## Background
Laboratories and instrument makers keep analysis chambers and electron-beam columns at ultra-high vacuum for years. Once a chamber has been roughed out, they need a pump that holds it there without oil, exhaust or vibration. We plan a small sputter ion pump for them, at 400 a year.

We are a vacuum-equipment firm. We machine, fold sheet metal, weld, clean, vacuum-fire and leak-test in house. Regional suppliers offer castings, mouldings, pressings, forgings, ceramics, brazing, plating, painting, magnets and standard hardware.

## Goals
- Nitrogen speed of at least 50 L/s at a CF100 inlet, at 1e-6 mbar.
- 1e-10 mbar or lower after a bake.
- Steady pumping of small air leaks, argon included, without pressure bursts.
- 50,000 hours of life at 1e-6 mbar.
- Factory cost of €1,200 or less.

## Constraints
- Fits CF100 chamber ports (ISO 3669, 16 bolts on 130.3 mm) and also CF40 ports (6 bolts on 58.7 mm), where a lower speed is accepted.
- Runs from our present controllers: up to 7 kV of either polarity, and up to 200 W while starting. Insulation must stand 7.7 kV.
- Takes our present high-voltage cable. Its contact meets a 4 mm pin, its spring catches behind a 19.5 mm ring, and its earthed shell has two M3 screws 44 mm apart.
- The customer can replace the electrical feedthrough on site.
- Everything that holds vacuum bears a 350 °C bake under 1 bar from outside, without lasting deformation. Outer parts may be taken off for it with hand tools.
- Stands on its base or hangs from its inlet.
- At most 340 mm long with the cable plugged in, 170 mm wide and 290 mm high.
- At most 25 kg, so that one person can lift it.

The designer's answer:

## What the brief settles first

An ion pump traps electrons in a magnetic field inside open cells. They ionise the gas, and the ions strike titanium, which then binds more gas. Three demands pull against each other: a strong field wants a thin vessel, a CF100 inlet wants a wide one, and 7.7 kV wants clear gaps. I allow at least 3 mm between live and earthed parts in vacuum.

| Choice | Taken | Rejected, and why |
|---|---|---|
| Discharge | Triode: titanium cathodes at −7 kV, earthed anode | Diode: ions dig buried argon out of its flat cathodes again, which gives bursts |
| Vessel | Narrow pocket under a wide plenum | Straight box 124 mm wide: the magnet gap grows from 67 to 127 mm, and the field falls to about 0.126 × 111/171 = 0.08 T |
| Magnets | Ferrite | Neodymium must come off for every bake; samarium-cobalt costs several times as much, against a €1,200 target |
| Feedthrough | Turned down beside the body | Straight out: the pin ends 200 mm from the inlet axis, which leaves about 24 mm of the length for the plug |

## Thirty-two cells in a 59 mm pocket

The anode is 8 × 4 steel tubes, 22 mm across and 28 mm long. I estimate 90 L/s in the cells and 55 to 64 L/s at the inlet. Three rows would bring the inlet down to about 46 to 52 L/s, so there are four.

Across the pocket the sizes add up: 28 of anode, two gaps of 6.5, two cathodes of 5 and two gaps of 4 make 59 mm. Walls of 2.5 mm make 64. The magnets stand 67 mm apart, which leaves 1.5 mm a side.

Each cathode is a pair of 0.8 mm titanium plates with upright blades, six per plate at each cell end. Ions graze the blades and throw titanium onto the anode and walls. Argon glances off as neutral atoms and is buried there.

Four alumina stand-offs carry the cathode cage, each with a cup against sputtered metal. In a bake the steel anode outgrows the titanium by 8.5e-6 × 176 mm × 330 K = 0.49 mm. One end bracket is therefore only 0.5 mm thick, and bends.

## Closing the magnetic circuit

Four ferrite blocks of 104 × 100 × 22 mm stand on two 10 mm steel poles, joined by a 12 mm base. I estimate a mean of 0.126 T in the cells. The flux density in a pole is then 0.126 × 208 × 100 / (222 × 10) = 1.2 T, and 1.3 T between the pin holes, which mild steel carries easily. The base has two M6 holes under each row of magnets, to screw it to a bench; beside them it carries 0.126 × 208 × 100 / (212 × 12) = 1.0 T.

Milled rebates in the base set the gap. Spring pins keep the magnets from sliding. Ferrite bears about 250 °C, so ordinary bakes need only the covers off. For 350 °C the yoke comes off too, by two M6 screws from below.

## Walls that hold at 350 °C

The tallest flat wall spans 103 mm. As a strip with fixed edges it sees 0.1 × 103² / (2 × 2.5²) = 85 MPa. Hot 304L yields at about 100 MPa. At 2 mm the stress would be 133 MPa, so 2.5 mm it is.

Two folded halves make the trough. Drawing it in one piece needs press tools that 400 a year won't repay. The top plate goes on last, in an open corner that is welded right through from outside.

## A feedthrough the customer can change

The port is a tube elbow ending in a CF16 flange. The feedthrough's 7 mm rod screws into a connector on a springy alloy 625 leaf. A funnel catches the rod's point from 3 mm off axis, and the leaf gives as the gasket is crushed. The rod's thread is silver-plated after brazing, as bare it may seize in a bake. I set the tightening torque at 1 Nm; on edge the 8 × 1.5 mm leaf then sees 1000 / 16 = 63 MPa. The bolt ring turns freely, so its holes meet the port's threads wherever the rod comes tight.

Where ceramic meets metal, Kovar walls of 0.5 mm take up the difference in growth.

## Two chamber sizes

The inlet flange is CF100. A bolted reducer, 20 mm thick with a 38 mm bore, gives the CF40 port. The bore passes about 11.6 × 11.3 cm² × 0.66 = 87 L/s, so 34 to 37 L/s remain there.

## Pieces and processes

| Pieces | Material | Process, and what it asks |
|---|---|---|
| Body halves, end plates | 304L, 2.5 mm | Laser, fold, TIG; 3 mm inside radii |
| Top plate | 304L, 2.5 mm | Laser, press the collar; 5 mm radius |
| Neck, cells, port tubes | 304L tube | Saw; stock diameters |
| Flanges, reducer, bosses | 304L | Turn and drill; room for the tool beside the knife edge |
| Screens, brackets | 304L, 0.5 and 1.5 mm | Laser, fold; holes clear of bends |
| Star plates | Titanium grade 2 | Stamp: 1,600 alike a year; slits of 1 mm and reliefs at the folds |
| Shields | 304L, 0.5 mm | Spin |
| Rod, connector | 304L | Turn; 5 µm of silver on the rod's thread, once it is brazed |
| Lead; cable disc | Alloy 625; 304L | Laser |
| Sleeve, terminal cap | Kovar | Turn, nickel plate |
| Feedthrough ceramic | Alumina | Press, fire, grind the braze faces, metallise |
| Poles, base | S235 | Laser, mill the seats, drill, paint |
| Covers | DC01, 1.5 mm | Laser, fold, stitch weld, paint |

Magnets, stand-offs, copper gaskets, spring pins, weld studs, the lifting table and all screws are bought. Screws into the stand-offs are vented, so they trap no gas.

## Order of assembly

1. Braze the ceramic, sleeve, cap and rod; silver-plate the rod's thread; slip on the bolt ring and weld on the flange insert.
2. Screw the shields and stand-offs to the screens, because the cells will cover those screw heads. Weld the cells between the screens; add brackets and star plates.
3. Weld the body without its top. Lower the element onto two pins and weld it in.
4. Lay the lead in the port, screw in the feedthrough and bolt it down with the cable disc, then weld the lead to the cathode terminal where it lies. The gaps are still in sight.
5. Weld on the top plate with its neck and flange; leak-test and bake.
6. Build the yoke and lower the body into it. The body's end plates guide it past the poles.
7. Slide the covers on from both ends, because the inlet flange is wider than they are. Bolt on the reducer.

## Check against the brief

The model that follows doesn't have three things that are still missed here: a lifting table for the yoke, a reducer for tapped CF40 ports, and a stand that makes room for the plug. The last two wait for the buyer's answers.

| Target | Verdict |
|---|---|
| 50 L/s at CF100 | To be tested; 55 to 64 estimated, before losses from the triode cathodes and saturation |
| 1e-10 mbar; steady on argon | To be tested |
| 50,000 hours | To be tested; 64 L/s binds 45 g of titanium as nitride, and the stars hold about 80 g, but wear is uneven |
| 7 kV and 200 W from the controller, 7.7 kV insulation | To be tested; smallest gap 3.8 mm cold, with the walls bent in 0.2 mm by the air, and about 3.1 mm estimated with the cathodes bowed at 200 W |
| 1 bar at 350 °C | To be tested; 85 MPa against about 100. Covers and yoke come off by six screws; the yoke needs 121 − 12 = 109 mm of travel to clear the body's bosses. On a hanging pump its 11 kg would drop with the second screw, so a lifting table with 120 mm of travel, which isn't in the model yet, has to come with the pump to bear and lower it. It must stand on something firm, and is raised against the base before either screw is loosened; its top is 120 mm long, which leaves 85 − 60 = 25 mm to each screw for the key. A pump on a bench is first unscrewed from it and hung from its inlet, as the yoke's screws and its travel lie below the base |
| CF100 and CF40 | Met for CF100; met for CF40 ports with through holes; missed for tapped CF40 ports, as the reducer's own six are tapped. They need a reducer with a neck. Above the present one's face 290 − 252 = 38 mm are left, and 25 mm under a 12.7 mm flange; whether its bolts go in there has to be worked out. Does the buyer want tapped ports too? |
| Present cable | Pin, ring and screws match. On a bench the plug goes on only with the port over the edge: its shell slides up 67 mm, and 22.5 mm lie below the pin. Room for the cable's bend is to be tested |
| Feedthrough changed on site | To be tested after a bake, with the rod's thread silver-plated. It needs the pump hanging or its port over the bench's edge: six screws, in an open corner of the cover |
| Standing or hanging | Hanging met; standing met only on a bench with the port over the edge, and missed elsewhere. On the bench a snagged cable could pull 21 kg down, so the base is screwed to it from below by its four M6 holes, with screws that stand 10 to 18 mm out of the bench; longer ones would reach the magnets. Elsewhere the plug needs a stand of at least 67 − 22.5 = 44.5 mm, which brings the height to over 306 mm against 290. How high it must be has to be worked out with the cable's bend: does the buyer accept that? Hanging puts 0.3 MPa in the neck and 64 N on each yoke screw |
| 340 × 170 × 290 mm | Met without the cable: 301 × 152 × 262; length with it plugged in to be tested |
| 25 kg | Met: 21.1 kg with reducer and bolts |
| €1,200 | Not costed; ferrite, folded sheet and stock tube serve it, and the lifting table adds to it |

I accept four weak spots. The cable and the feedthrough go in from below, so they need free space under the port. A worn element means cutting the top weld at the factory. The hot wall has little margin. The cover at the end without the port is mostly empty, because it shares its folds with the one over the port.

design.py (build123d, millimetres) builds the pieces and their assembly, and ends with product, the parts list, where each made piece names the folder of its shop programs. Its other words: bodies: what moves as one, the first standing still; joins: how the copies of a body hold; order: each copy with the way it comes from, and how far; yearly: how many are made in a year; spec: the ratings, loads, sizes and flows of such a product; lead: screwed in along its way; fills: oil, gas, sand, potting or vacuum in a vessel, not drawn. Part 1 of 2:

FILE: design.py
from collections import namedtuple
from math import pi, radians, sin, tan

from build123d import *


# Knife-edge flanges to ISO 3669
CF = namedtuple("CF", "outside thick recess knife circle bolts screw hole")
CF100 = CF(152, 20, 120.6, 115.3, 130.3, 16, 8, 8.4)
CF40 = CF(70, 12.7, 48.3, 41.9, 58.7, 6, 6, 6.7)
CF16 = CF(34, 7.5, 21.4, 18.3, 27, 6, 4, 4.4)  # at the feedthrough
KNIFE_DEPTH, KNIFE_FLOOR, KNIFE_BACK, KNIFE_ANGLE = 0.65, 1.2, 0.2, 20
KNIFE_LAND = 0.55  # the flank ends in a flat as wide as the lathe tool, below the gasket's rim
GASKET_T, GASKET_PLAY, INLET_GASKET_BORE, PORT_GASKET_BORE = 2, 0.15, 101.8, 16.2
LEAK_GROOVE_W = 1.5
INLET_Z, INLET_CHAMFER = 232, 1
REDUCER_BORE, REDUCER_HOLE_DEPTH, REDUCER_THREAD_DEPTH = 38, 14, 11
BOLT_L, BOLT_AF, BOLT_HEAD_H, BOLT_COLLAR_D, BOLT_COLLAR_H = 50, 8, 8, 12, 3
WASHER_D, WASHER_BORE, WASHER_T = 14.3, 8.3, 1.6

# Neck
NECK_D, NECK_WALL, NECK_SOCKET = 101.6, 2, 8  # 4 inch tube
WELD_PLAY, TURNED_PLAY = 0.4, 0.1  # in seats of raw tube or cut plate, and of turned pieces
COLLAR_R, COLLAR_H = 5, 7
TOP_LAP = 0.5  # of the top plate on the walls: an open corner, which is welded right through

# Covers
LENGTH, WIDTH, COVER_TOP = 301, 135, 153
COVER_T, COVER_R = 1.5, 1.5
SEAM = 0.2  # the white covers' corners are folded shut, not welded and dressed
RED_GAP, RED_END, RED_BOTTOM, RED_CORNER_R, NECK_HOLE = 0.8, 116, 7, 10, 113
RED_SCREW, RED_SCREW_HOLE, RED_SCREW_X, RED_SCREW_Z = 5, 6, 58, 29
WHITE_BOTTOM, WHITE_LIP = 19.5, 22
RECESS_Y, RECESS_TOP = 17, 123  # the open corner round the feedthrough
COVER_PLAY = 0.5  # a side over the yoke, until the screws draw the springy skirts in

# Yoke and magnets: a mean of 0.126 T in the cells, 0.10 T at the corners, 1.2 T in the iron
YOKE_L, BASE_T, POLE_T, REBATE = 224, 12, 10, 1.5
POLE_PLAY, POLE_LEAD_X, POLE_LEAD_Z = 1, 6, 15  # the body's end plates guide the poles' sloped ends
POLE_SCREW, POLE_SCREW_HOLE, POLE_SCREWS, POLE_SCREW_PITCH = 4, 4.5, 5, 48
POLE_SINK_D, POLE_SINK_DEPTH, POLE_THREAD_DEPTH, POLE_CORE_D, POLE_CORE_DEPTH = 7.5, 4.5, 12, 3.3, 15
MAGNET_L, MAGNET_H, MAGNET_T, MAGNET_CHAMFER, MAGNET_PLAY = 104, 100, 22, 1, 0.3
PIN_D, PIN_L, PIN_WALL, PIN_TAPER, PIN_SLOT = 4, 16, 0.8, 0.75, 0.48  # stops for the magnets
BOSS_D, BOSS_X, BOSS_SCREW, BOSS_SCREW_HOLE = 25, 85, 6, 7  # the play centres the body between the magnets
COUNTERBORE_D, COUNTERBORE_DEPTH = 12, 6.3
BENCH_SCREW, BENCH_X, BENCH_Y = 6, 72, 44  # tapped holes: a snagged cable must not pull the pump off its bench

# Body: a pocket between the magnets under a wide plenum; the air bends its walls by 0.2, at 60 MPa
WALL, WALL_R = 2.5, 3
BODY_L, POCKET_W, PLENUM_W = 224, 64, 124
BODY_BOTTOM, SHOULDER_Z = 19, 122
STUD_D, STUD_FOOT_D, STUD_FOOT_H = 4, 5.5, 0.8  # to ISO 13918
LOCATOR_L, LOCATOR_Y, LOCATOR_HOLE = 6, 44, 6  # two pins on the shoulders place the element
EARTH_L, EARTH_Y, EARTH_Z = 10, 24, 115

# Pumping element: an earthed anode in a cage of two cathodes at -7 kV
ELEMENT_Z = 71
CELL_D, CELL_L, CELL_WALL, COLUMNS, ROWS = 22, 28, 0.5, 8, 4
STRIP_T, STRIP_R = 1.5, 1.5  # screens and connecting bracket
SUPPORT_T = 0.5  # this bracket's web gives the 0.5 by which the anode outgrows the titanium in a bake
ARM_W, ARM_L, ARM_START = 100, 12, 3  # a screen hangs by this on the body's shoulders
HV_GAP, CATHODE_T, CATHODE_L, CATHODE_H = 6.5, 5, 205, 90
STAR_T, STAR_R, STAR_K = 0.8, 1.6, 0.43  # the stars are the pump's store of titanium; grade 2 bends on two thicknesses
BLADES, BLADE_START, BLADE_END, BLADE_H, BLADE_SLIT = 6, 1.8, 8.5, 3.7, 1
JOGGLE_X, JOGGLE_ANGLE = 89, 20
CATHODE_SCREW, CATHODE_SCREW_HOLE, CATHODE_SCREW_X, CATHODE_SCREW_PITCH = 3, 3.4, 98.5, 74
BRACKET_LEG, TERMINAL_W = 9.5, 30
INSULATOR_D, INSULATOR_L, INSULATOR_THREAD_L, VENT_D = 10, 14, 5, 0.8
SHIELD_D, SHIELD_H, SHIELD_T, SHIELD_R = 16, 10, 0.5, 1.5

# High-voltage port and feedthrough
PORT_X, PORT_Y, PORT_Z = -133, 42, 100
PORT_D, PORT_WALL, PORT_SOCKET, PORT_CHAMFER, PLATE_SOCKET = 19, 1.5, 4, 0.5, 1.5
LEAD_Z, LEAD_W, LEAD_T = 136, 8, 1.5  # it bears 2 Nm on edge, and springs 3 up or down at 8 N/mm
CONNECTOR_L, FUNNEL_D, CONE_ANGLE, LEAD_HOLE = 11, 7.5, 30, 4.2  # it catches a rod that is 3 off its axis
INSERT_T, INSERT_L, BOLT_RING_BORE = 4.5, 12.5, 17.5  # a rotatable flange
LIP_T, BRAZE_GAP = 0.5, 0.05  # thin walls give where unlike materials meet
SLEEVE_BORE, SLEEVE_L, SLEEVE_SOCKET, WELD_LIP_L = 15, 26, 4, 8
RING_D, RING_W, RING_Z, RING_ANGLE = 19.5, 1.5, 7, 25  # the cable's spring rides up the cone and catches behind
CERAMIC_D, CERAMIC_L, CERAMIC_BORE, NOSE_D, NOSE_L, SPIGOT_L = 16, 22, 7.5, 11, 14, 3
CAP_SKIRT_L, CAP_COLLAR_L, STEM_D, STEM_L, TIP_D, TIP_L = 2.5, 2.5, 6, 10, 4, 8
ROD_D, ROD_SCREW, ROD_THREAD_L, ROD_CORE_D, ROD_RELIEF, PILOT_L, PILOT_TIP_D = 7, 5, 4.5, 3.9, 2, 3.5, 1
DISC_T, DISC_BORE, EAR_X, EAR_R, EAR_ANGLE, EAR_SCREW = 3, 20, 22, 4, 60, 3

EDGE = 0.3  # broken edges
SCREW_HEADS = {("cap", 4): (7, 4, 3), ("cap", 6): (10, 6, 5),  # across, high and key, to ISO 4762 and ISO 7380
               ("button", 3): (5.7, 1.65, 2), ("button", 5): (9.5, 2.75, 3)}

# Sizes that follow
BODY_TOP = COVER_TOP - COVER_T  # the covers lie on the top plate
TOP_L, TOP_W = BODY_L + 2 * TOP_LAP, PLENUM_W - 2 * (WALL - TOP_LAP)
NECK_Z = BODY_TOP + COLLAR_H
NECK_L = INLET_Z - CF100.thick + NECK_SOCKET - NECK_Z
INLET_BORE = NECK_D - 2 * NECK_WALL
NECK_SEAT, PORT_SEAT = NECK_D + WELD_PLAY, PORT_D + WELD_PLAY
WHITE_L = LENGTH / 2 - RED_END
YOKE_W = WIDTH - 2 * (COVER_T + COVER_PLAY)
POLE_Y, POLE_Z = YOKE_W / 2 - POLE_T, BASE_T - REBATE
POLE_L, POLE_H = BODY_L - 2 * POLE_PLAY, ELEMENT_Z + MAGNET_H / 2 - POLE_Z
PIN_PLACES = [*[(n * MAGNET_L / 4, ELEMENT_Z - MAGNET_H / 2 - PIN_D / 2) for n in (-3, -1, 1, 3)],
              *[(side * (MAGNET_L + MAGNET_PLAY + PIN_D / 2), ELEMENT_Z) for side in (-1, 1)]]
BOSS_H = BODY_BOTTOM - BASE_T
BODY_END = BODY_L / 2 + WALL
LEAD_END = (PORT_X + CATHODE_SCREW_X, PORT_Y)
PORT_BORE = PORT_D - 2 * PORT_WALL
PORT_RUN = -PORT_X - BODY_END + PLATE_SOCKET
PORT_DROP = LEAD_Z - (PORT_Z + CF16.thick - PORT_SOCKET)
INSERT_D = CF16.recess - TURNED_PLAY
LIP_BORE, SKIRT_BORE, CAP_BORE = (across + 2 * BRAZE_GAP for across in (CERAMIC_D, NOSE_D, STEM_D))
SLEEVE_D = LIP_BORE + 2 * LIP_T
SLEEVE_Z = PORT_Z - INSERT_L - SLEEVE_L
RING_CONE_L = (RING_D - SLEEVE_D) / 2 / tan(radians(RING_ANGLE))
CERAMIC_Z = SLEEVE_Z + SLEEVE_SOCKET - CERAMIC_L
CAP_Z, CONNECTOR_Z = CERAMIC_Z - SPIGOT_L, LEAD_Z - LEAD_T / 2 - CONNECTOR_L
CONE_TAPER = 2 * tan(radians(CONE_ANGLE))
FUNNEL_L, SEAT_L = (FUNNEL_D - ROD_SCREW) / CONE_TAPER, (ROD_D - ROD_SCREW) / CONE_TAPER
POINT_L = (ROD_CORE_D - PILOT_TIP_D) / CONE_TAPER
ROD_SEAT = CONNECTOR_Z + FUNNEL_L - CAP_Z
ROD_L = ROD_SEAT + ROD_RELIEF + ROD_THREAD_L + PILOT_L
ANODE_END = COLUMNS * CELL_D / 2
ARM_X = -ARM_START - ARM_L / 2
INSULATOR_PITCH = (ROWS - 2) * CELL_D  # the screws' heads lie between two rows of cells
SCREEN_BOTTOM, SCREEN_TOP = -ROWS * CELL_D / 2, SHOULDER_Z + WALL + STRIP_T - ELEMENT_Z
BRACKET_X = ANODE_END + STRIP_T + SHIELD_T + INSULATOR_L
CATHODE_Y = CELL_L / 2 + HV_GAP + CATHODE_T / 2
BRACKET_W = 2 * (CATHODE_Y - STAR_T)
TERMINAL_TOP = LEAD_Z - LEAD_T / 2 - ELEMENT_Z
JOGGLE_RISE = CATHODE_T / 2 - STAR_T
JOGGLE_RUN = JOGGLE_RISE / tan(radians(JOGGLE_ANGLE))
BLADE_ANGLE = 90 / BLADES  # a plate that is turned over has its blades midway between those of its partner
BLADE_ROOT = pi / 4 * (STAR_R + STAR_K * STAR_T)  # half the width of the fold, in the flat
BLADE_FLAT = BLADE_ROOT + BLADE_H - STAR_R - STAR_T
PETAL_SLOPE = tan(pi / BLADES)
PETAL_APEX = BLADE_SLIT / 2 / sin(pi / BLADES)

ON_FACE = (Align.CENTER, Align.CENTER, Align.MIN)
ON_EDGE = (Align.CENTER, Align.MIN)


def bent_strip(corners, thick, radius):
    """The section of bent sheet, from the corners of its middle line and its inside radius."""
    with BuildSketch() as strip:
        with BuildLine():
            FilletPolyline(*corners, radius=radius + thick / 2)
        trace(line_width=thick)
    return strip.sketch


def knife_recess(cf, land=KNIFE_LAND):
    """Half the section of a CF gasket's room, below a face at height 0."""
    wall, tip = cf.recess / 2, cf.knife / 2
    root = KNIFE_DEPTH + (wall - land - tip) * tan(radians(KNIFE_ANGLE))
    with BuildSketch() as recess:
        Polygon((0, 0), (0, -KNIFE_FLOOR), (tip - KNIFE_BACK, -KNIFE_FLOOR), (tip, -KNIFE_DEPTH),
                (wall - land, -root), (wall, -root), (wall, 0), align=None)
    return recess.sketch


def bolt_circle(cf):
    return PolarLocations(cf.circle / 2, cf.bolts, 180 / cf.bolts)


def cell_grid():
    return GridLocations(CELL_D, CELL_D, COLUMNS, ROWS)


def pole_screws(rows=2):
    return GridLocations(POLE_SCREW_PITCH, YOKE_W - POLE_T, POLE_SCREWS, rows)


def cf_flange(cf, bore, edge, hole, seat=0, socket=0):
    """Its sealing face lies on z = 0 and looks up; the tube's socket is in the back."""
    with BuildPart() as flange:
        with BuildSketch():
            Circle(cf.outside / 2)
        extrude(amount=-cf.thick)
        chamfer(flange.edges().filter_by(GeomType.CIRCLE), edge)
        with BuildSketch(Plane.XZ):
            add(knife_recess(cf))
        revolve(axis=Axis.Z, mode=Mode.SUBTRACT)
        Hole(bore / 2)
        with bolt_circle(cf):
            Hole(hole / 2)
        if seat:
            with Locations((0, 0, -cf.thick)):
                Cylinder(seat / 2, socket, align=ON_FACE, mode=Mode.SUBTRACT)
    return flange.part


def leak_grooves():
    """Two grooves lead test gas to the inlet gasket."""
    with BuildPart() as grooves:
        with BuildSketch():
            with PolarLocations((CF100.recess + CF100.outside) / 4, 2, 90):
                SlotCenterToCenter((CF100.outside - CF100.recess) / 2, LEAK_GROOVE_W)
        extrude(amount=-KNIFE_FLOOR)
    return grooves.part


def make_inlet_flange():
    with BuildPart() as flange:
        add(cf_flange(CF100, INLET_BORE, INLET_CHAMFER, CF100.hole, NECK_SEAT, NECK_SOCKET))  # CF100
        add(leak_grooves(), mode=Mode.SUBTRACT)
    return flange.part


def make_reducer():
    with BuildPart() as reducer:
        add(cf_flange(CF100, REDUCER_BORE, INLET_CHAMFER, CF100.hole))  # CF100 toward the pump
        add(leak_grooves(), mode=Mode.SUBTRACT)
        with BuildSketch(Plane.XZ):  # CF40 toward the chamber
            with Locations((0, -CF100.thick)):
                add(knife_recess(CF40), rotation=180)
        revolve(axis=Axis.Z, mode=Mode.SUBTRACT)
        with Locations((0, 0, -CF100.thick)), bolt_circle(CF40):
            Cylinder(CF40.screw / 2, REDUCER_THREAD_DEPTH, align=ON_FACE, mode=Mode.SUBTRACT)
            Cylinder((CF40.screw - 1) / 2, REDUCER_HOLE_DEPTH, align=ON_FACE, mode=Mode.SUBTRACT)
    return reducer.part


def make_port_flange():
    return cf_flange(CF16, PORT_BORE, PORT_CHAMFER, CF16.screw, PORT_SEAT, PORT_SOCKET)  # CF16, tapped


def make_feedthrough_flange():
    """The insert of a rotatable CF16. Its thin stub keeps the weld to the Kovar away from the knife edge."""
    with BuildPart() as insert:
        for across, length in ((INSERT_D, INSERT_T), (SLEEVE_D, INSERT_L)):
            with BuildSketch():
                Circle(across / 2)
            extrude(amount=-length)
        with BuildSketch(Plane.XZ):
            add(knife_recess(CF16, TURNED_PLAY / 2))
        revolve(axis=Axis.Z, mode=Mode.SUBTRACT)
        Hole(LIP_BORE / 2)
    return insert.part


def make_bolt_ring():
    """It is turned to the port's holes once the feedthrough is tight in its connector."""
    with BuildPart() as ring:
        add(cf_flange(CF16, BOLT_RING_BORE, PORT_CHAMFER, CF16.hole))  # CF16
        Hole(CF16.recess / 2, INSERT_T)
    return ring.part


def make_gasket(cf, bore):
    """As the two knife edges leave it."""
    with BuildPart() as gasket:
        with BuildSketch(Plane.XZ):
            add(knife_recess(cf))
            mirror(about=Plane.XZ)
            with Locations((bore / 2, 0)):
                Rectangle((cf.recess - GASKET_PLAY - bore) / 2, GASKET_T, align=(Align.MIN, Align.CENTER),
                          mode=Mode.INTERSECT)
        revolve(axis=Axis.Z)
    return gasket.part


def tube(outside, wall, length):
    with BuildPart() as piece:
        with BuildSketch():
            Circle(outside / 2)
            Circle(outside / 2 - wall, mode=Mode.SUBTRACT)
        extrude(amount=length)
    return piece.part


def make_neck():
    return tube(NECK_D, NECK_WALL, NECK_L)


def make_top_plate():
    with BuildPart() as plate:
        with BuildSketch():
            Rectangle(TOP_L, TOP_W)
            Circle(NECK_D / 2 + COLLAR_H, mode=Mode.SUBTRACT)
        extrude(amount=WALL)
        with BuildSketch(Plane.XZ):  # the drawn collar that the neck stands on
            collar = (NECK_D - WALL) / 2
            add(bent_strip([(NECK_D / 2 + COLLAR_H, WALL / 2), (collar, WALL / 2), (collar, WALL + COLLAR_H)],
                           WALL, COLLAR_R))
        revolve(axis=Axis.Z)
    return plate.part


def body_line():
    """The corners of a body half's middle line: floor, pocket wall, shoulder, plenum wall."""
    pocket, plenum, shoulder = (POCKET_W - WALL) / 2, (PLENUM_W - WALL) / 2, SHOULDER_Z - BODY_BOTTOM + WALL / 2
    return [(0, WALL / 2), (pocket, WALL / 2), (pocket, shoulder), (plenum, shoulder),
            (plenum, BODY_TOP - WALL - BODY_BOTTOM)]


def make_body_half():
    with BuildPart() as half:
        with BuildSketch(Plane.YZ):
            add(bent_strip(body_line(), WALL, WALL_R))
        extrude(amount=BODY_L / 2, both=True)
    return half.part


def make_end_plate():
    """Wider than the pocket: it guides the yoke, and keeps it off the feedthrough."""
    with BuildPart() as plate:
        with BuildSketch() as outline:
            Rectangle(PLENUM_W, BODY_TOP - WALL - BODY_BOTTOM, align=ON_EDGE)
            fillet(outline.vertices().group_by(Axis.Y)[0], WALL_R)
        extrude(amount=WALL)
    return plate.part


def make_port_end_plate():
    """The port's tube stands in a socket, and is welded within its bore."""
    with BuildPart() as plate:
        add(make_end_plate())
        with Locations((PORT_Y, LEAD_Z - BODY_BOTTOM)):
            Hole(PORT_BORE / 2)
            Hole(PORT_SEAT / 2, PLATE_SOCKET)
    return plate.part


def mitred_tube(length):
    """A leg of the port's elbow, along z from the middle of its mitre."""
    with BuildPart() as leg:
        with Locations((0, 0, -PORT_D)):
            add(tube(PORT_D, PORT_WALL, length + PORT_D))
        split(bisect_by=Plane((0, 0, 0), z_dir=(-1, 0, 1)))
    return leg.part


def make_port_run():
    return mitred_tube(PORT_RUN)


def make_port_drop():
    return mitred_tube(PORT_DROP)


def make_boss():
    with BuildPart() as boss:
        Cylinder(BOSS_D / 2, BOSS_H, align=ON_FACE)
        chamfer(boss.edges().sort_by(Axis.Z)[0], PORT_CHAMFER)
        Hole(BOSS_SCREW / 2)
    return boss.part


def make_anode_cell():
    return tube(CELL_D, CELL_WALL, CELL_L)


def screen_line():
    top = SCREEN_TOP - STRIP_T / 2
    return [(STRIP_T / 2, SCREEN_BOTTOM), (STRIP_T / 2, top), (-ARM_START - ARM_L, top)]


def make_screen():
    with BuildPart() as screen:
        with BuildSketch(Plane.XZ):
            add(bent_strip(screen_line(), STRIP_T, STRIP_R))
        extrude(amount=CELL_L / 2, both=True)
        with BuildSketch(Plane.XY.offset(SCREEN_TOP)):
            with Locations((ARM_X, 0)):
                RectangleRounded(ARM_L, ARM_W, STRIP_R)
            with Locations((ARM_X, LOCATOR_Y)):
                Circle(LOCATOR_HOLE / 2, mode=Mode.SUBTRACT)
        extrude(amount=-STRIP_T)
        with Locations(Plane.YZ), GridLocations(0, INSULATOR_PITCH, 1, 2):
            Hole(CATHODE_SCREW_HOLE / 2)
    return screen.part


def make_shield():
    """A cup that keeps sputtered titanium off the earthed end of an insulator."""
    with BuildPart() as shield:
        with BuildSketch(Plane.XZ):
            side = (SHIELD_D - SHIELD_T) / 2
            add(bent_strip([(CATHODE_SCREW_HOLE / 2, SHIELD_T / 2), (side, SHIELD_T / 2), (side, SHIELD_H)],
                           SHIELD_T, SHIELD_R))
        revolve(axis=Axis.Z)
    return shield.part


def bracket_line(thick):
    side = (BRACKET_W - thick) / 2
    return [(-BRACKET_LEG, -side), (thick / 2, -side), (thick / 2, side), (-BRACKET_LEG, side)]


def cathode_bracket(thick):
    with BuildPart() as bracket:
        with BuildSketch():
            add(bent_strip(bracket_line(thick), thick, STRIP_R))
        extrude(amount=CATHODE_H / 2, both=True)
        with Locations(Plane.XZ), Locations((CATHODE_SCREW_X - BRACKET_X, 0)):
            with GridLocations(0, CATHODE_SCREW_PITCH, 1, 2):
                Hole(CATHODE_SCREW_HOLE / 2)
        with Locations(Plane.YZ), GridLocations(0, INSULATOR_PITCH, 1, 2):
            Hole(CATHODE_SCREW_HOLE / 2)
    return bracket.part


def make_support_bracket():
    return cathode_bracket(SUPPORT_T)


def terminal_line():
    top = TERMINAL_TOP - STRIP_T / 2
    return [(STRIP_T / 2, CATHODE_H / 2), (STRIP_T / 2, top), (-BRACKET_LEG, top)]


def make_connecting_bracket():
    with BuildPart() as bracket:
        add(cathode_bracket(STRIP_T))
        with BuildSketch(Plane.XZ):  # the cathode terminal
            add(bent_strip(terminal_line(), STRIP_T, STRIP_R))
        extrude(amount=TERMINAL_W / 2, both=True)
    return bracket.part


def star_line():
    low, high = STAR_T / 2, STAR_T / 2 + JOGGLE_RISE
    half = [(JOGGLE_X, low), (JOGGLE_X + JOGGLE_RUN, high), (CATHODE_L / 2, high)]
    return [(-x, z) for x, z in reversed(half)] + half


def star_opening():
    """In the flat: an eye and six slits, which leave six pointed petals, each with a relief at its fold."""
    outer, relief = BLADE_END + BLADE_SLIT, -BLADE_ROOT - STAR_T
    with BuildSketch() as opening:
        RegularPolygon(BLADE_START, BLADES, major_radius=False, rotation=-BLADE_ANGLE)
        with PolarLocations(0, BLADES, -BLADE_ANGLE):
            Rectangle(outer, BLADE_SLIT, align=(Align.MIN, Align.CENTER))
        with PolarLocations(0, BLADES, BLADE_ANGLE):
            Polygon((BLADE_FLAT / PETAL_SLOPE, BLADE_FLAT), (BLADE_END, BLADE_FLAT), (BLADE_END, relief), (outer, relief),
                    (outer, BLADE_FLAT + BLADE_SLIT), Vector(outer, BLADE_SLIT / 2).rotate(Axis.Z, 180 / BLADES), align=None)
    return opening.sketch


def blade():
    """Half a petal, folded upright along a radius of the cell; it slopes down to a point by the axis."""
    upright = STAR_R + STAR_T / 2 - BLADE_ROOT
    with BuildPart() as fin:
        with BuildSketch(Plane.YZ.offset(BLADE_START)):
            add(bent_strip([(-BLADE_ROOT - STAR_T, STAR_T / 2), (upright, STAR_T / 2), (upright, BLADE_H)], STAR_T, STAR_R))
        extrude(amount=BLADE_END - BLADE_START, dir=(1, 0, 0))
        run = PETAL_APEX + BLADE_FLAT / PETAL_SLOPE
        with BuildSketch():
            Polygon((PETAL_APEX, 0), (PETAL_APEX, -BLADE_FLAT), (run, -BLADE_FLAT), align=None)
        with BuildSketch(Plane.XZ):
            Polygon((PETAL_APEX, BLADE_H - BLADE_FLAT), (run, BLADE_H), (PETAL_APEX, BLADE_H), align=None)
        extrude(amount=BLADE_H, both=True, mode=Mode.SUBTRACT)
    return fin.part


def star():
    """The square of a cathode plate that faces one cell."""
    with BuildPart() as square:
        with BuildSketch():
            Rectangle(CELL_D, CELL_D)
            add(star_opening(), mode=Mode.SUBTRACT)
            with PolarLocations(0, BLADES, BLADE_ANGLE):  # what is folded up
                Polygon((0, 0), (BLADE_ROOT / PETAL_SLOPE, -BLADE_ROOT), (BLADE_END, -BLADE_ROOT), (BLADE_END, BLADE_FLAT),
                        (BLADE_FLAT / PETAL_SLOPE, BLADE_FLAT), align=None, mode=Mode.SUBTRACT)
        extrude(amount=STAR_T)
        fin = blade()
        with PolarLocations(0, BLADES, BLADE_ANGLE):
            add(fin)
    return square.part


def make_star_plate():
    """Half a cathode: a star of pointed blades on each cell's axis, and joggled ends that meet its partner's."""
    square = star()
    with BuildPart() as plate:
        with BuildSketch(Plane.XZ):
            add(bent_strip(star_line(), STAR_T, STAR_R))
        extrude(amount=CATHODE_H / 2, both=True)
        with BuildSketch():
            Rectangle(COLUMNS * CELL_D, ROWS * CELL_D)
            with GridLocations(2 * CATHODE_SCREW_X, CATHODE_SCREW_PITCH, 2, 2):
                Circle(CATHODE_SCREW_HOLE / 2)
        extrude(amount=CATHODE_T, mode=Mode.SUBTRACT)
        with cell_grid():
            add(square)
    return plate.part


def make_lead():
    """A leaf from the cathode terminal into the port; the hole vents the connector under its end."""
    with BuildPart() as lead:
        with BuildSketch():
            add(bent_strip([LEAD_END, (0, PORT_Y), (0, 0)], LEAD_W, STRIP_R))
            with Locations(LEAD_END):
                Circle(LEAD_W / 2)
                Circle(LEAD_HOLE / 2, mode=Mode.SUBTRACT)
        extrude(amount=LEAD_T)
    return lead.part


def make_connector():
    """Its funnel leads the rod's point into the thread, and is the seat on which the rod comes tight."""
    with BuildPart() as connector:
        Cylinder(LEAD_W / 2, CONNECTOR_L, align=ON_FACE)
        Hole(ROD_SCREW / 2)
        Cone(FUNNEL_D / 2, ROD_SCREW / 2, FUNNEL_L, align=ON_FACE, mode=Mode.SUBTRACT)
    return connector.part


def make_sleeve():
    with BuildPart() as sleeve:
        with Locations((0, 0, RING_Z)):
            Cylinder(RING_D / 2, RING_W, align=ON_FACE)
        chamfer(sleeve.edges().sort_by(Axis.Z)[-1], PORT_CHAMFER)
        with Locations((0, 0, RING_Z - RING_CONE_L)):
            Cone(SLEEVE_D / 2, RING_D / 2, RING_CONE_L, align=ON_FACE)
        Cylinder(SLEEVE_D / 2, SLEEVE_L, align=ON_FACE)
        Hole(SLEEVE_BORE / 2)
        Hole(LIP_BORE / 2, SLEEVE_SOCKET)
        with Locations((0, 0, SLEEVE_L)):
            Hole(LIP_BORE / 2, WELD_LIP_L)
    return sleeve.part


def make_ceramic(stock=0):
    """stock: what is left for grinding on the faces that are brazed."""
    with BuildPart() as ceramic:
        with Locations((0, 0, CERAMIC_L / 2)):
            Cylinder(CERAMIC_D / 2 + stock, CERAMIC_L + 2 * stock)
        chamfer(ceramic.edges().sort_by(Axis.Z)[0], INLET_CHAMFER + stock)
        Cylinder(NOSE_D / 2, CERAMIC_L + NOSE_L, align=ON_FACE)
        Cylinder(NOSE_D / 2 + stock, 2 * (SPIGOT_L + stock))
        Hole(CERAMIC_BORE / 2)
    return ceramic.part


def make_terminal_cap():
    """A thin cup over the ceramic's spigot, with a collar round the rod's stem."""
    with BuildPart() as cap:
        with Locations((0, 0, -LIP_T)):
            Cylinder(SKIRT_BORE / 2 + LIP_T, CAP_SKIRT_L + LIP_T, align=ON_FACE)
        Cylinder(SKIRT_BORE / 2, CAP_SKIRT_L, align=ON_FACE, mode=Mode.SUBTRACT)
        with Locations((0, 0, -CAP_COLLAR_L)):
            Cylinder(CAP_BORE / 2 + LIP_T, CAP_COLLAR_L, align=ON_FACE)
        Hole(CAP_BORE / 2)
    return cap.part


def make_rod():
    """From below: the cable's pin, the stem in the cap, the conductor, a cone seat, a thread and a pointed pilot."""
    relief = ROD_SEAT + ROD_RELIEF
    steps = [(0, -STEM_L - TIP_L), (TIP_D, -STEM_L - TIP_L), (TIP_D, -STEM_L), (STEM_D, -STEM_L), (STEM_D, 0),
             (ROD_D, 0), (ROD_D, ROD_SEAT - SEAT_L), (ROD_SCREW, ROD_SEAT), (ROD_CORE_D, ROD_SEAT), (ROD_CORE_D, relief),
             (ROD_SCREW, relief), (ROD_SCREW, ROD_L - PILOT_L - (ROD_SCREW - ROD_CORE_D) / 2),
             (ROD_CORE_D, ROD_L - PILOT_L), (ROD_CORE_D, ROD_L - POINT_L), (PILOT_TIP_D, ROD_L), (0, ROD_L)]
    with BuildPart() as rod:
        with BuildSketch(Plane.XZ):
            Polygon(*[(across / 2, z) for across, z in steps], align=None)
        revolve(axis=Axis.Z)
        chamfer(rod.edges().sort_by(Axis.Z)[0], PORT_CHAMFER)
    return rod.part


def make_cable_disc():
    """It passes over the sleeve's ring; the cable's earthed shell is screwed to its two ears."""
    with BuildPart() as disc:
        with BuildSketch():
            Circle(CF16.outside / 2)
            SlotCenterToCenter(2 * EAR_X, 2 * EAR_R, rotation=EAR_ANGLE)
            Circle(DISC_BORE / 2, mode=Mode.SUBTRACT)
        extrude(amount=DISC_T)
        with bolt_circle(CF16):
            Hole(CF16.hole / 2)
        with PolarLocations(EAR_X, 2, EAR_ANGLE):
            Hole(EAR_SCREW / 2)
    return disc.part


def make_base_plate():
    """The poles stand in milled rebates, whose shoulders set the magnets' gap and take their pull."""
    with BuildPart() as base:
        Box(YOKE_L, YOKE_W, BASE_T, align=ON_FACE)
        with Locations((0, 0, POLE_Z)), GridLocations(0, YOKE_W - POLE_T, 1, 2):
            Box(YOKE_L, POLE_T, REBATE, align=ON_FACE, mode=Mode.SUBTRACT)
        with Locations(Rot(180, 0, 0)):
            with GridLocations(2 * BOSS_X, 0, 2, 1):
                CounterBoreHole(BOSS_SCREW_HOLE / 2, COUNTERBORE_D / 2, COUNTERBORE_DEPTH)
            with pole_screws():
                CounterBoreHole(POLE_SCREW_HOLE / 2, POLE_SINK_D / 2, POLE_SINK_DEPTH)
        with GridLocations(2 * BENCH_X, 2 * BENCH_Y, 2, 2):
            Hole(BENCH_SCREW / 2)
    return base.part


def pole_outline():
    end, top = POLE_L / 2, POLE_L / 2 - POLE_LEAD_X
    with BuildSketch() as outline:
        Polygon((-end, 0), (end, 0), (end, POLE_H - POLE_LEAD_Z), (top, POLE_H), (-top, POLE_H),
                (-end, POLE_H - POLE_LEAD_Z), align=None)
    return outline.sketch


def make_pole_plate():
    with BuildPart() as pole:
        extrude(pole_outline(), amount=POLE_T)
        with Locations((0, RED_SCREW_Z - POLE_Z)), GridLocations(2 * RED_SCREW_X, 0, 2, 1):
            Hole(RED_SCREW / 2)
        with Locations((0, -POLE_Z)), Locations(*PIN_PLACES):
            Hole(PIN_D / 2)
        with Locations((0, 0, POLE_T / 2)), Locations(Plane.XZ), pole_screws(rows=1):
            Hole(POLE_SCREW / 2, POLE_THREAD_DEPTH)
            Hole(POLE_CORE_D / 2, POLE_CORE_DEPTH)
    return pole.part


def red_line():
    side, hem = (WIDTH - COVER_T) / 2, RED_BOTTOM - COVER_TOP
    return [(-side, hem), (-side, -COVER_T / 2), (side, -COVER_T / 2), (side, hem)]


def make_magnet_cover():
    with BuildPart() as cover:
        with BuildSketch(Plane.YZ.offset(RED_GAP / 2)):
            add(bent_strip(red_line(), COVER_T, COVER_R))
        extrude(amount=RED_END - RED_GAP / 2, dir=(1, 0, 0))
        fillet(cover.edges().filter_by(Axis.Y).group_by(Axis.Z)[0], RED_CORNER_R)
        Hole(NECK_HOLE / 2)
        with Locations(Plane.XZ), Locations((RED_SCREW_X, RED_SCREW_Z - COVER_TOP)):
            Hole(RED_SCREW_HOLE / 2)
    return cover.part


def white_line():
    mid, top = COVER_T / 2, COVER_TOP - WHITE_BOTTOM - COVER_T / 2
    return [(-WHITE_LIP, mid), (-mid, mid), (-mid, top), (-WHITE_L, top)]


def make_end_cover():
    """A tray that opens toward -x. The edges of its top are rolled down to meet its sides."""
    high, bend, mid = COVER_TOP - WHITE_BOTTOM, COVER_R + COVER_T, COVER_T / 2
    side = WIDTH / 2 - mid
    with BuildPart() as cover:
        with BuildSketch(Plane.XZ):  # bottom lip, end and top
            add(bent_strip(white_line(), COVER_T, COVER_R))
        extrude(amount=WIDTH / 2 - bend, both=True)
        with BuildSketch(Plane.XY.offset(bend)):  # sides
            add(bent_strip([(-WHITE_L, -side), (-mid, -side), (-mid, side), (-WHITE_L, side)], COVER_T, COVER_R))
        extrude(amount=high - 2 * bend - SEAM, dir=(0, 0, 1))
        with Locations((-WHITE_L, 0)), GridLocations(0, 2 * side, 1, 2):  # they run on down beside the lip
            Box(WHITE_L - bend - SEAM, COVER_T, bend, align=(Align.MIN, Align.CENTER, Align.MIN))
        with BuildSketch(Plane.YZ.offset(-WHITE_L)):  # rolled edges
            with Locations((WIDTH / 2 - bend, high - bend)):
                Circle(bend)
                Circle(COVER_R, mode=Mode.SUBTRACT)
                Rectangle(bend, bend, align=Align.MIN, mode=Mode.INTERSECT)
            mirror(about=Plane.YZ)
        extrude(amount=WHITE_L - bend - SEAM, dir=(1, 0, 0))
    return cover.part


def make_port_cover():
    with BuildPart() as cover:
        add(make_end_cover())
        with Locations((0, -RECESS_Y)):
            Box(WHITE_L, WIDTH, RECESS_TOP - WHITE_BOTTOM, align=(Align.MAX, Align.MAX, Align.MIN), mode=Mode.SUBTRACT)
    return cover.part


# Bought parts
def make_magnet():
    with BuildPart() as magnet:
        Box(MAGNET_L, MAGNET_T, MAGNET_H)
        chamfer(magnet.edges(), MAGNET_CHAMFER)
    return magnet.part


def make_insulator():
    with BuildPart() as insulator:
        Cylinder(INSULATOR_D / 2, INSULATOR_L, align=ON_FACE)
        chamfer(insulator.edges().filter_by(GeomType.CIRCLE), EDGE)
        with Locations((0, 0, 0), (0, 0, INSULATOR_L)):
            Hole(CATHODE_SCREW / 2, INSULATOR_THREAD_L)
    return insulator.part


def make_weld_stud(length):
    with BuildPart() as stud:
        Cylinder(STUD_D / 2, STUD_FOOT_H + length, align=ON_FACE)
        chamfer(stud.edges().sort_by(Axis.Z)[-1], EDGE)
        Cylinder(STUD_FOOT_D / 2, STUD_FOOT_H, align=ON_FACE)
    return stud.part


def make_stop_pin():
    with BuildPart() as pin:
        with Locations((0, 0, -PIN_L / 2)):
            Cylinder(PIN_D / 2, PIN_L)
            chamfer(pin.edges().filter_by(GeomType.CIRCLE), PIN_TAPER, PIN_WALL / 2)
            Cylinder(PIN_D / 2 - PIN_WALL, PIN_L, mode=Mode.SUBTRACT)
        with Locations((0, -PIN_D / 2, -PIN_L / 2)):
            Box(PIN_SLOT, PIN_D, PIN_L, mode=Mode.SUBTRACT)
    return pin.part


def make_flange_bolt():
    with BuildPart() as bolt:
        Cylinder(BOLT_COLLAR_D / 2, BOLT_COLLAR_H, align=ON_FACE)
        chamfer(bolt.edges().sort_by(Axis.Z)[-1], BOLT_COLLAR_H * 0.4)
        with BuildSketch():
            for turn in (0, 30):
                RegularPolygon(BOLT_AF / 2, 6, major_radius=False, rotation=turn)
        extrude(amount=BOLT_HEAD_H)
        with BuildSketch():
            Circle(CF100.screw / 2)
        extrude(amount=-BOLT_L)
    return bolt.part


def make_nut(size, flats, high):
    with BuildPart() as nut:
        Cylinder(flats * 0.6, high, align=ON_FACE)
        chamfer(nut.edges().filter_by(GeomType.CIRCLE), flats * 0.09)
        with BuildSketch():
            RegularPolygon(flats / 2, 6, major_radius=False, rotation=30)
        extrude(amount=high, mode=Mode.INTERSECT)
        Hole(size / 2)
    return nut.part


def make_screw(kind, size, length, vented=False):
    head, top, key = SCREW_HEADS[kind, size]
    with BuildPart() as screw:
        Cylinder(head / 2, top, align=ON_FACE)
        fillet(screw.edges().sort_by(Axis.Z)[-1], top * (0.85 if kind == "button" else 0.1))
        with BuildSketch():
            Circle(size / 2)
        extrude(amount=-length)
        with BuildSketch(Plane.XY.offset(top)):
            RegularPolygon(key / 2, 6, major_radius=False)
        extrude(amount=-0.45 * size, mode=Mode.SUBTRACT)
        if vented:
            Hole(VENT_D / 2)
    return screw.part


def bracket_t(place):
    return SUPPORT_T if place.position.X > 0 else STRIP_T

if __name__ == "__main__":
    BOTH = [Rot(0, 0, 0), Rot(0, 0, 180)]  # right and left, or front and back
    TO_FRONT, TO_BACK, TO_RIGHT, OVER = Rot(90, 0, 0), Rot(-90, 0, 0), Rot(0, 90, 0), Rot(180, 0, 0)
    inlet, port, element = Pos(0, 0, INLET_Z), Pos(PORT_X, PORT_Y), Pos(0, 0, ELEMENT_Z)
    posts = [element * end * Pos(ANODE_END + STRIP_T, 0, z) * TO_RIGHT
             for end in BOTH for z in (-INSULATOR_PITCH / 2, INSULATOR_PITCH / 2)]
    cathodes = [element * side * Pos(0, -CATHODE_Y) for side in BOTH]
    corners = [cathode * TO_FRONT * place for cathode in cathodes
               for place in GridLocations(2 * CATHODE_SCREW_X, CATHODE_SCREW_PITCH, 2, 2)]
    earth = Pos(-BODY_END, EARTH_Y, EARTH_Z) * TO_RIGHT * OVER
    bolts = [inlet * place for place in bolt_circle(CF100)]
    disc_z = PORT_Z - CF16.thick - DISC_T

    pole, pin, magnet, boss = make_pole_plate(), make_stop_pin(), make_magnet(), make_boss()
    cell, screen, shield, insulator = make_anode_cell(), make_screen(), make_shield(), make_insulator()
    body_half, star_plate, magnet_cover = make_body_half(), make_star_plate(), make_magnet_cover()
    bolt, nut = make_flange_bolt(), make_nut(CF100.screw, 13, 6.8)
    washer = tube(WASHER_D, (WASHER_D - WASHER_BORE) / 2, WASHER_T)
    element_screw, port_screw = make_screw("button", CATHODE_SCREW, 6), make_screw("cap", CF16.screw, 16)
    side_screw, pole_screw = make_screw("button", RED_SCREW, 10), make_screw("cap", POLE_SCREW, 16)
    insulator_screw, locator = make_screw("button", CATHODE_SCREW, 5, vented=True), make_weld_stud(LOCATOR_L)
    yoke_screw, element_nut = make_screw("cap", BOSS_SCREW, 12), make_nut(CATHODE_SCREW, 5.5, 2.4)

    assembly = Compound(children=[
        make_base_plate(),  # Base plate-1
        *[side * Pos(0, -POLE_Y, POLE_Z) * TO_FRONT * pole for side in BOTH],  # Pole plate
        *[place * Pos(0, 0, POLE_SINK_DEPTH) * OVER * pole_screw for place in pole_screws()],  # Pole screw
        *[side * Pos(x, -YOKE_W / 2 + EDGE, z) * TO_FRONT * pin for side in BOTH for x, z in PIN_PLACES],  # Stop pin
        *[side * Pos(x, MAGNET_T / 2 - POLE_Y, ELEMENT_Z) * magnet
          for side in BOTH for x in (-MAGNET_L / 2, MAGNET_L / 2)],  # Magnet
        *[end * Pos(BOSS_X, 0, COUNTERBORE_DEPTH) * OVER * yoke_screw for end in BOTH],  # Yoke screw

        *[side * Pos(0, 0, BODY_BOTTOM) * body_half for side in BOTH],  # Body half
        Pos(BODY_L / 2, 0, BODY_BOTTOM) * Location(Plane.YZ) * make_end_plate(),  # End plate-1
        Pos(-BODY_END, 0, BODY_BOTTOM) * Location(Plane.YZ) * make_port_end_plate(),  # Port end plate-1
        *[end * Pos(BOSS_X, 0, BASE_T) * boss for end in BOTH],  # Boss
        *[end * Pos(ANODE_END + ARM_X, LOCATOR_Y, SHOULDER_Z + WALL) * locator for end in BOTH],  # Locating pin
        earth * make_weld_stud(EARTH_L),  # Earth stud-1
        earth * Pos(0, 0, STUD_FOOT_H) * make_nut(STUD_D, 7, 3.2),  # Earth nut-1
        Pos(0, 0, BODY_TOP - WALL) * make_top_plate(),  # Top plate-1
        Pos(0, 0, NECK_Z) * make_neck(),  # Neck-1
        inlet * make_inlet_flange(),  # Inlet flange-1
        inlet * make_gasket(CF100, INLET_GASKET_BORE),  # Inlet gasket-1
        inlet * OVER * make_reducer(),  # Reducer-1
        *[place * Pos(0, 0, CF100.thick) * washer for place in bolts],  # Washer
        *[place * Pos(0, 0, CF100.thick + WASHER_T) * bolt for place in bolts],  # Flange bolt
        *[place * Pos(0, 0, -CF100.thick) * OVER * nut for place in bolts],  # Nut

        *[element * Pos(0, CELL_L / 2) * TO_FRONT * place * cell for place in cell_grid()],  # Anode cell
        *[element * end * Pos(ANODE_END, 0) * screen for end in BOTH],  # Screen
        *[post * shield for post in posts],  # Shield
        *[post * Pos(0, 0, SHIELD_T) * insulator for post in posts],  # Insulator
        *[post * seat * insulator_screw for post in posts
          for seat in (Pos(0, 0, -STRIP_T) * OVER, Pos(0, 0, SHIELD_T + INSULATOR_L + bracket_t(post)))],  # Insulator screw
        element * Pos(BRACKET_X, 0) * make_support_bracket(),  # Support bracket-1
        element * BOTH[1] * Pos(BRACKET_X, 0) * make_connecting_bracket(),  # Connecting bracket-1
        *[cathode * way * Pos(0, 0, -CATHODE_T / 2) * star_plate
          for cathode in cathodes for way in (TO_FRONT, TO_BACK)],  # Star plate
        *[corner * Pos(0, 0, STAR_T) * element_screw for corner in corners],  # Element screw
        *[corner * Pos(0, 0, -STAR_T - bracket_t(corner)) * OVER * element_nut for corner in corners],  # Element nut
        element * Pos(-CATHODE_SCREW_X, 0, TERMINAL_TOP) * make_lead(),  # Lead-1
        port * Pos(0, 0, CONNECTOR_Z) * make_connector(),  # Connector-1

        port * Pos(0, 0, LEAD_Z) * TO_RIGHT * make_port_run(),  # Port run-1
        port * Pos(0, 0, LEAD_Z) * OVER * make_port_drop(),  # Port drop-1
        port * Pos(0, 0, PORT_Z) * OVER * make_port_flange(),  # Port flange-1
        port * Pos(0, 0, PORT_Z) * make_gasket(CF16, PORT_GASKET_BORE),  # Port gasket-1
        port * Pos(0, 0, PORT_Z) * make_feedthrough_flange(),  # Feedthrough flange-1
        port * Pos(0, 0, PORT_Z) * make_bolt_ring(),  # Bolt ring-1
        port * Pos(0, 0, SLEEVE_Z) * make_sleeve(),  # Sleeve-1
        port * Pos(0, 0, CERAMIC_Z) * make_ceramic(),  # Ceramic-1
        port * Pos(0, 0, CAP_Z) * make_terminal_cap(),  # Terminal cap-1
        port * Pos(0, 0, CAP_Z) * make_rod(),  # Rod-1
        port * Pos(0, 0, disc_z) * make_cable_disc(),  # Cable disc-1
        *[port * place * Pos(0, 0, disc_z) * OVER * port_screw for place in bolt_circle(CF16)],  # Port screw

        *[end * Pos(0, 0, COVER_TOP) * magnet_cover for end in BOTH],  # Magnet cover
        *[side * Pos(x, -WIDTH / 2, RED_SCREW_Z) * TO_FRONT * side_screw
          for side in BOTH for x in (-RED_SCREW_X, RED_SCREW_X)],  # Side screw
        Pos(LENGTH / 2, 0, WHITE_BOTTOM) * make_end_cover(),  # End cover-1
        BOTH[1] * Pos(LENGTH / 2, 0, WHITE_BOTTOM) * make_port_cover(),  # Port cover-1
    ])


def copies(name, last, first=1):
    return [f"{name}-{n}" for n in range(first, last + 1)]


def made(material, finish, *names):
    return {name: {"folder": name.lower().replace(" ", "_"), "material": material, "finish": finish} for name in names}


def thread(male, d, pitch, start, end):
    return {"male": male, "d": d, "pitch": pitch, "from": [0, 0, start], "to": [0, 0, end]}


def put(what, way, travel):
    return {"put": [what] if isinstance(what, str) else what, "from": way, "travel": travel}


def group(name, first, *steps):
    return {"group": name, "steps": [{"put": [first]}, *steps]}


STAINLESS, TITANIUM, KOVAR, ALUMINA = "stainless steel 304L", "titanium grade 2", "nickel alloy Kovar", "ceramic Al2O3"
UP, DOWN, RIGHT, LEFT, BACK, FRONT = [0, 0, 1], [0, 0, -1], [1, 0, 0], [-1, 0, 0], [0, 1, 0], [0, -1, 0]
PINS, POLES = copies("Stop pin", 2 * len(PIN_PLACES)), copies("Pole plate", 2)
HALVES = copies("Body half", 2)
CELLS = copies("Anode cell", COLUMNS * ROWS)  # column by column from the left, each from the bottom

product = {
    "name": "Triode sputter ion pump",
    "yearly": 400,
    "pieces": {
        **made("mild steel S235", "black paint", "Base plate", "Pole plate"),
        **made(STAINLESS, "stainless", "Body half", "End plate", "Port end plate", "Boss", "Top plate", "Neck",
               "Inlet flange", "Reducer", "Anode cell", "Screen", "Shield", "Support bracket", "Connecting bracket",
               "Connector", "Port run", "Port drop", "Port flange", "Feedthrough flange", "Bolt ring", "Rod",
               "Cable disc"),
        **made("nickel alloy 625", "stainless", "Lead"),  # it stays springy through the bake
        **made(TITANIUM, "titanium", "Star plate"),
        **made(KOVAR, "nickel", "Sleeve", "Terminal cap"),
        **made(ALUMINA, "white ceramic", "Ceramic"),
        **made("steel DC01", "#b02428 paint", "Magnet cover"),
        **made("steel DC01", "white paint", "End cover", "Port cover"),
        "Magnet": {"bought": "ferrite block magnet Y40 104 x 100 x 22, ground to 0.1, magnetised through the 22",
                   "material": "ferrite magnet", "finish": "dark grey", "grams": 1130},
        "Stop pin": {"bought": "slotted spring pin ISO 8752 4 x 16, stainless",
                     "material": "stainless spring steel 301", "finish": "stainless", "grams": 0.9},
        "Insulator": {"bought": "alumina stand-off 10 x 14, unglazed, ends ground, M3 x 5 in each", "material": ALUMINA,
                      "finish": "white ceramic", "grams": 4,
                      "threads": [thread(False, CATHODE_SCREW, 0.5, 0, INSULATOR_THREAD_L),
                                  thread(False, CATHODE_SCREW, 0.5, INSULATOR_L, INSULATOR_L - INSULATOR_THREAD_L)]},
        "Insulator screw": {"bought": "vented button head screw M3 x 5, stainless A2", "material": "stainless steel 304",
                            "finish": "stainless", "grams": 0.5, "threads": [thread(True, CATHODE_SCREW, 0.5, 0, -5)]},
        "Locating pin": {"bought": "plain weld stud 4 x 6, ISO 13918 UT, stainless A2", "material": "stainless steel 304",
                         "finish": "stainless", "grams": 0.7},
        "Earth stud": {"bought": "weld stud M4 x 10, ISO 13918 PT, stainless A2", "material": "stainless steel 304",
                       "finish": "stainless", "grams": 1,
                       "threads": [thread(True, STUD_D, 0.7, STUD_FOOT_H, STUD_FOOT_H + EARTH_L)]},
        "Inlet gasket": {"bought": "CF copper gasket CF100", "material": "copper OFHC", "finish": "copper", "grams": 58},
        "Port gasket": {"bought": "CF copper gasket CF16", "material": "copper OFHC", "finish": "copper", "grams": 2.7},
        "Flange bolt": {"bought": "twelve-point flange bolt M8 x 50, stainless A2", "material": "stainless steel 304",
                        "finish": "stainless", "grams": 24,
                        "threads": [thread(True, CF100.screw, 1.25, -BOLT_L / 2, -BOLT_L)]},
        "Washer": {"bought": "washer AN960-C516, 8.3 x 14.3 x 1.6, stainless", "material": "stainless steel 304",
                   "finish": "stainless", "grams": 1.3},
        **{name: {"bought": size, "material": "stainless steel 304", "finish": "stainless"} for name, size in (
            ("Element screw", "ISO7380 M3x6"), ("Element nut", "ISO4032 M3"), ("Earth nut", "ISO4032 M4"),
            ("Yoke screw", "ISO4762 M6x12"), ("Pole screw", "ISO4762 M4x16"))},
        **{name: {"bought": size, "material": "stainless steel 304", "finish": "silver plated"}  # against seizing in a bake
           for name, size in (("Nut", "ISO4032 M8"), ("Port screw", "ISO4762 M4x16"))},
        "Side screw": {"bought": "ISO7380 M5x10", "finish": "blackened steel"},
    },
    "bodies": {"pump": []},
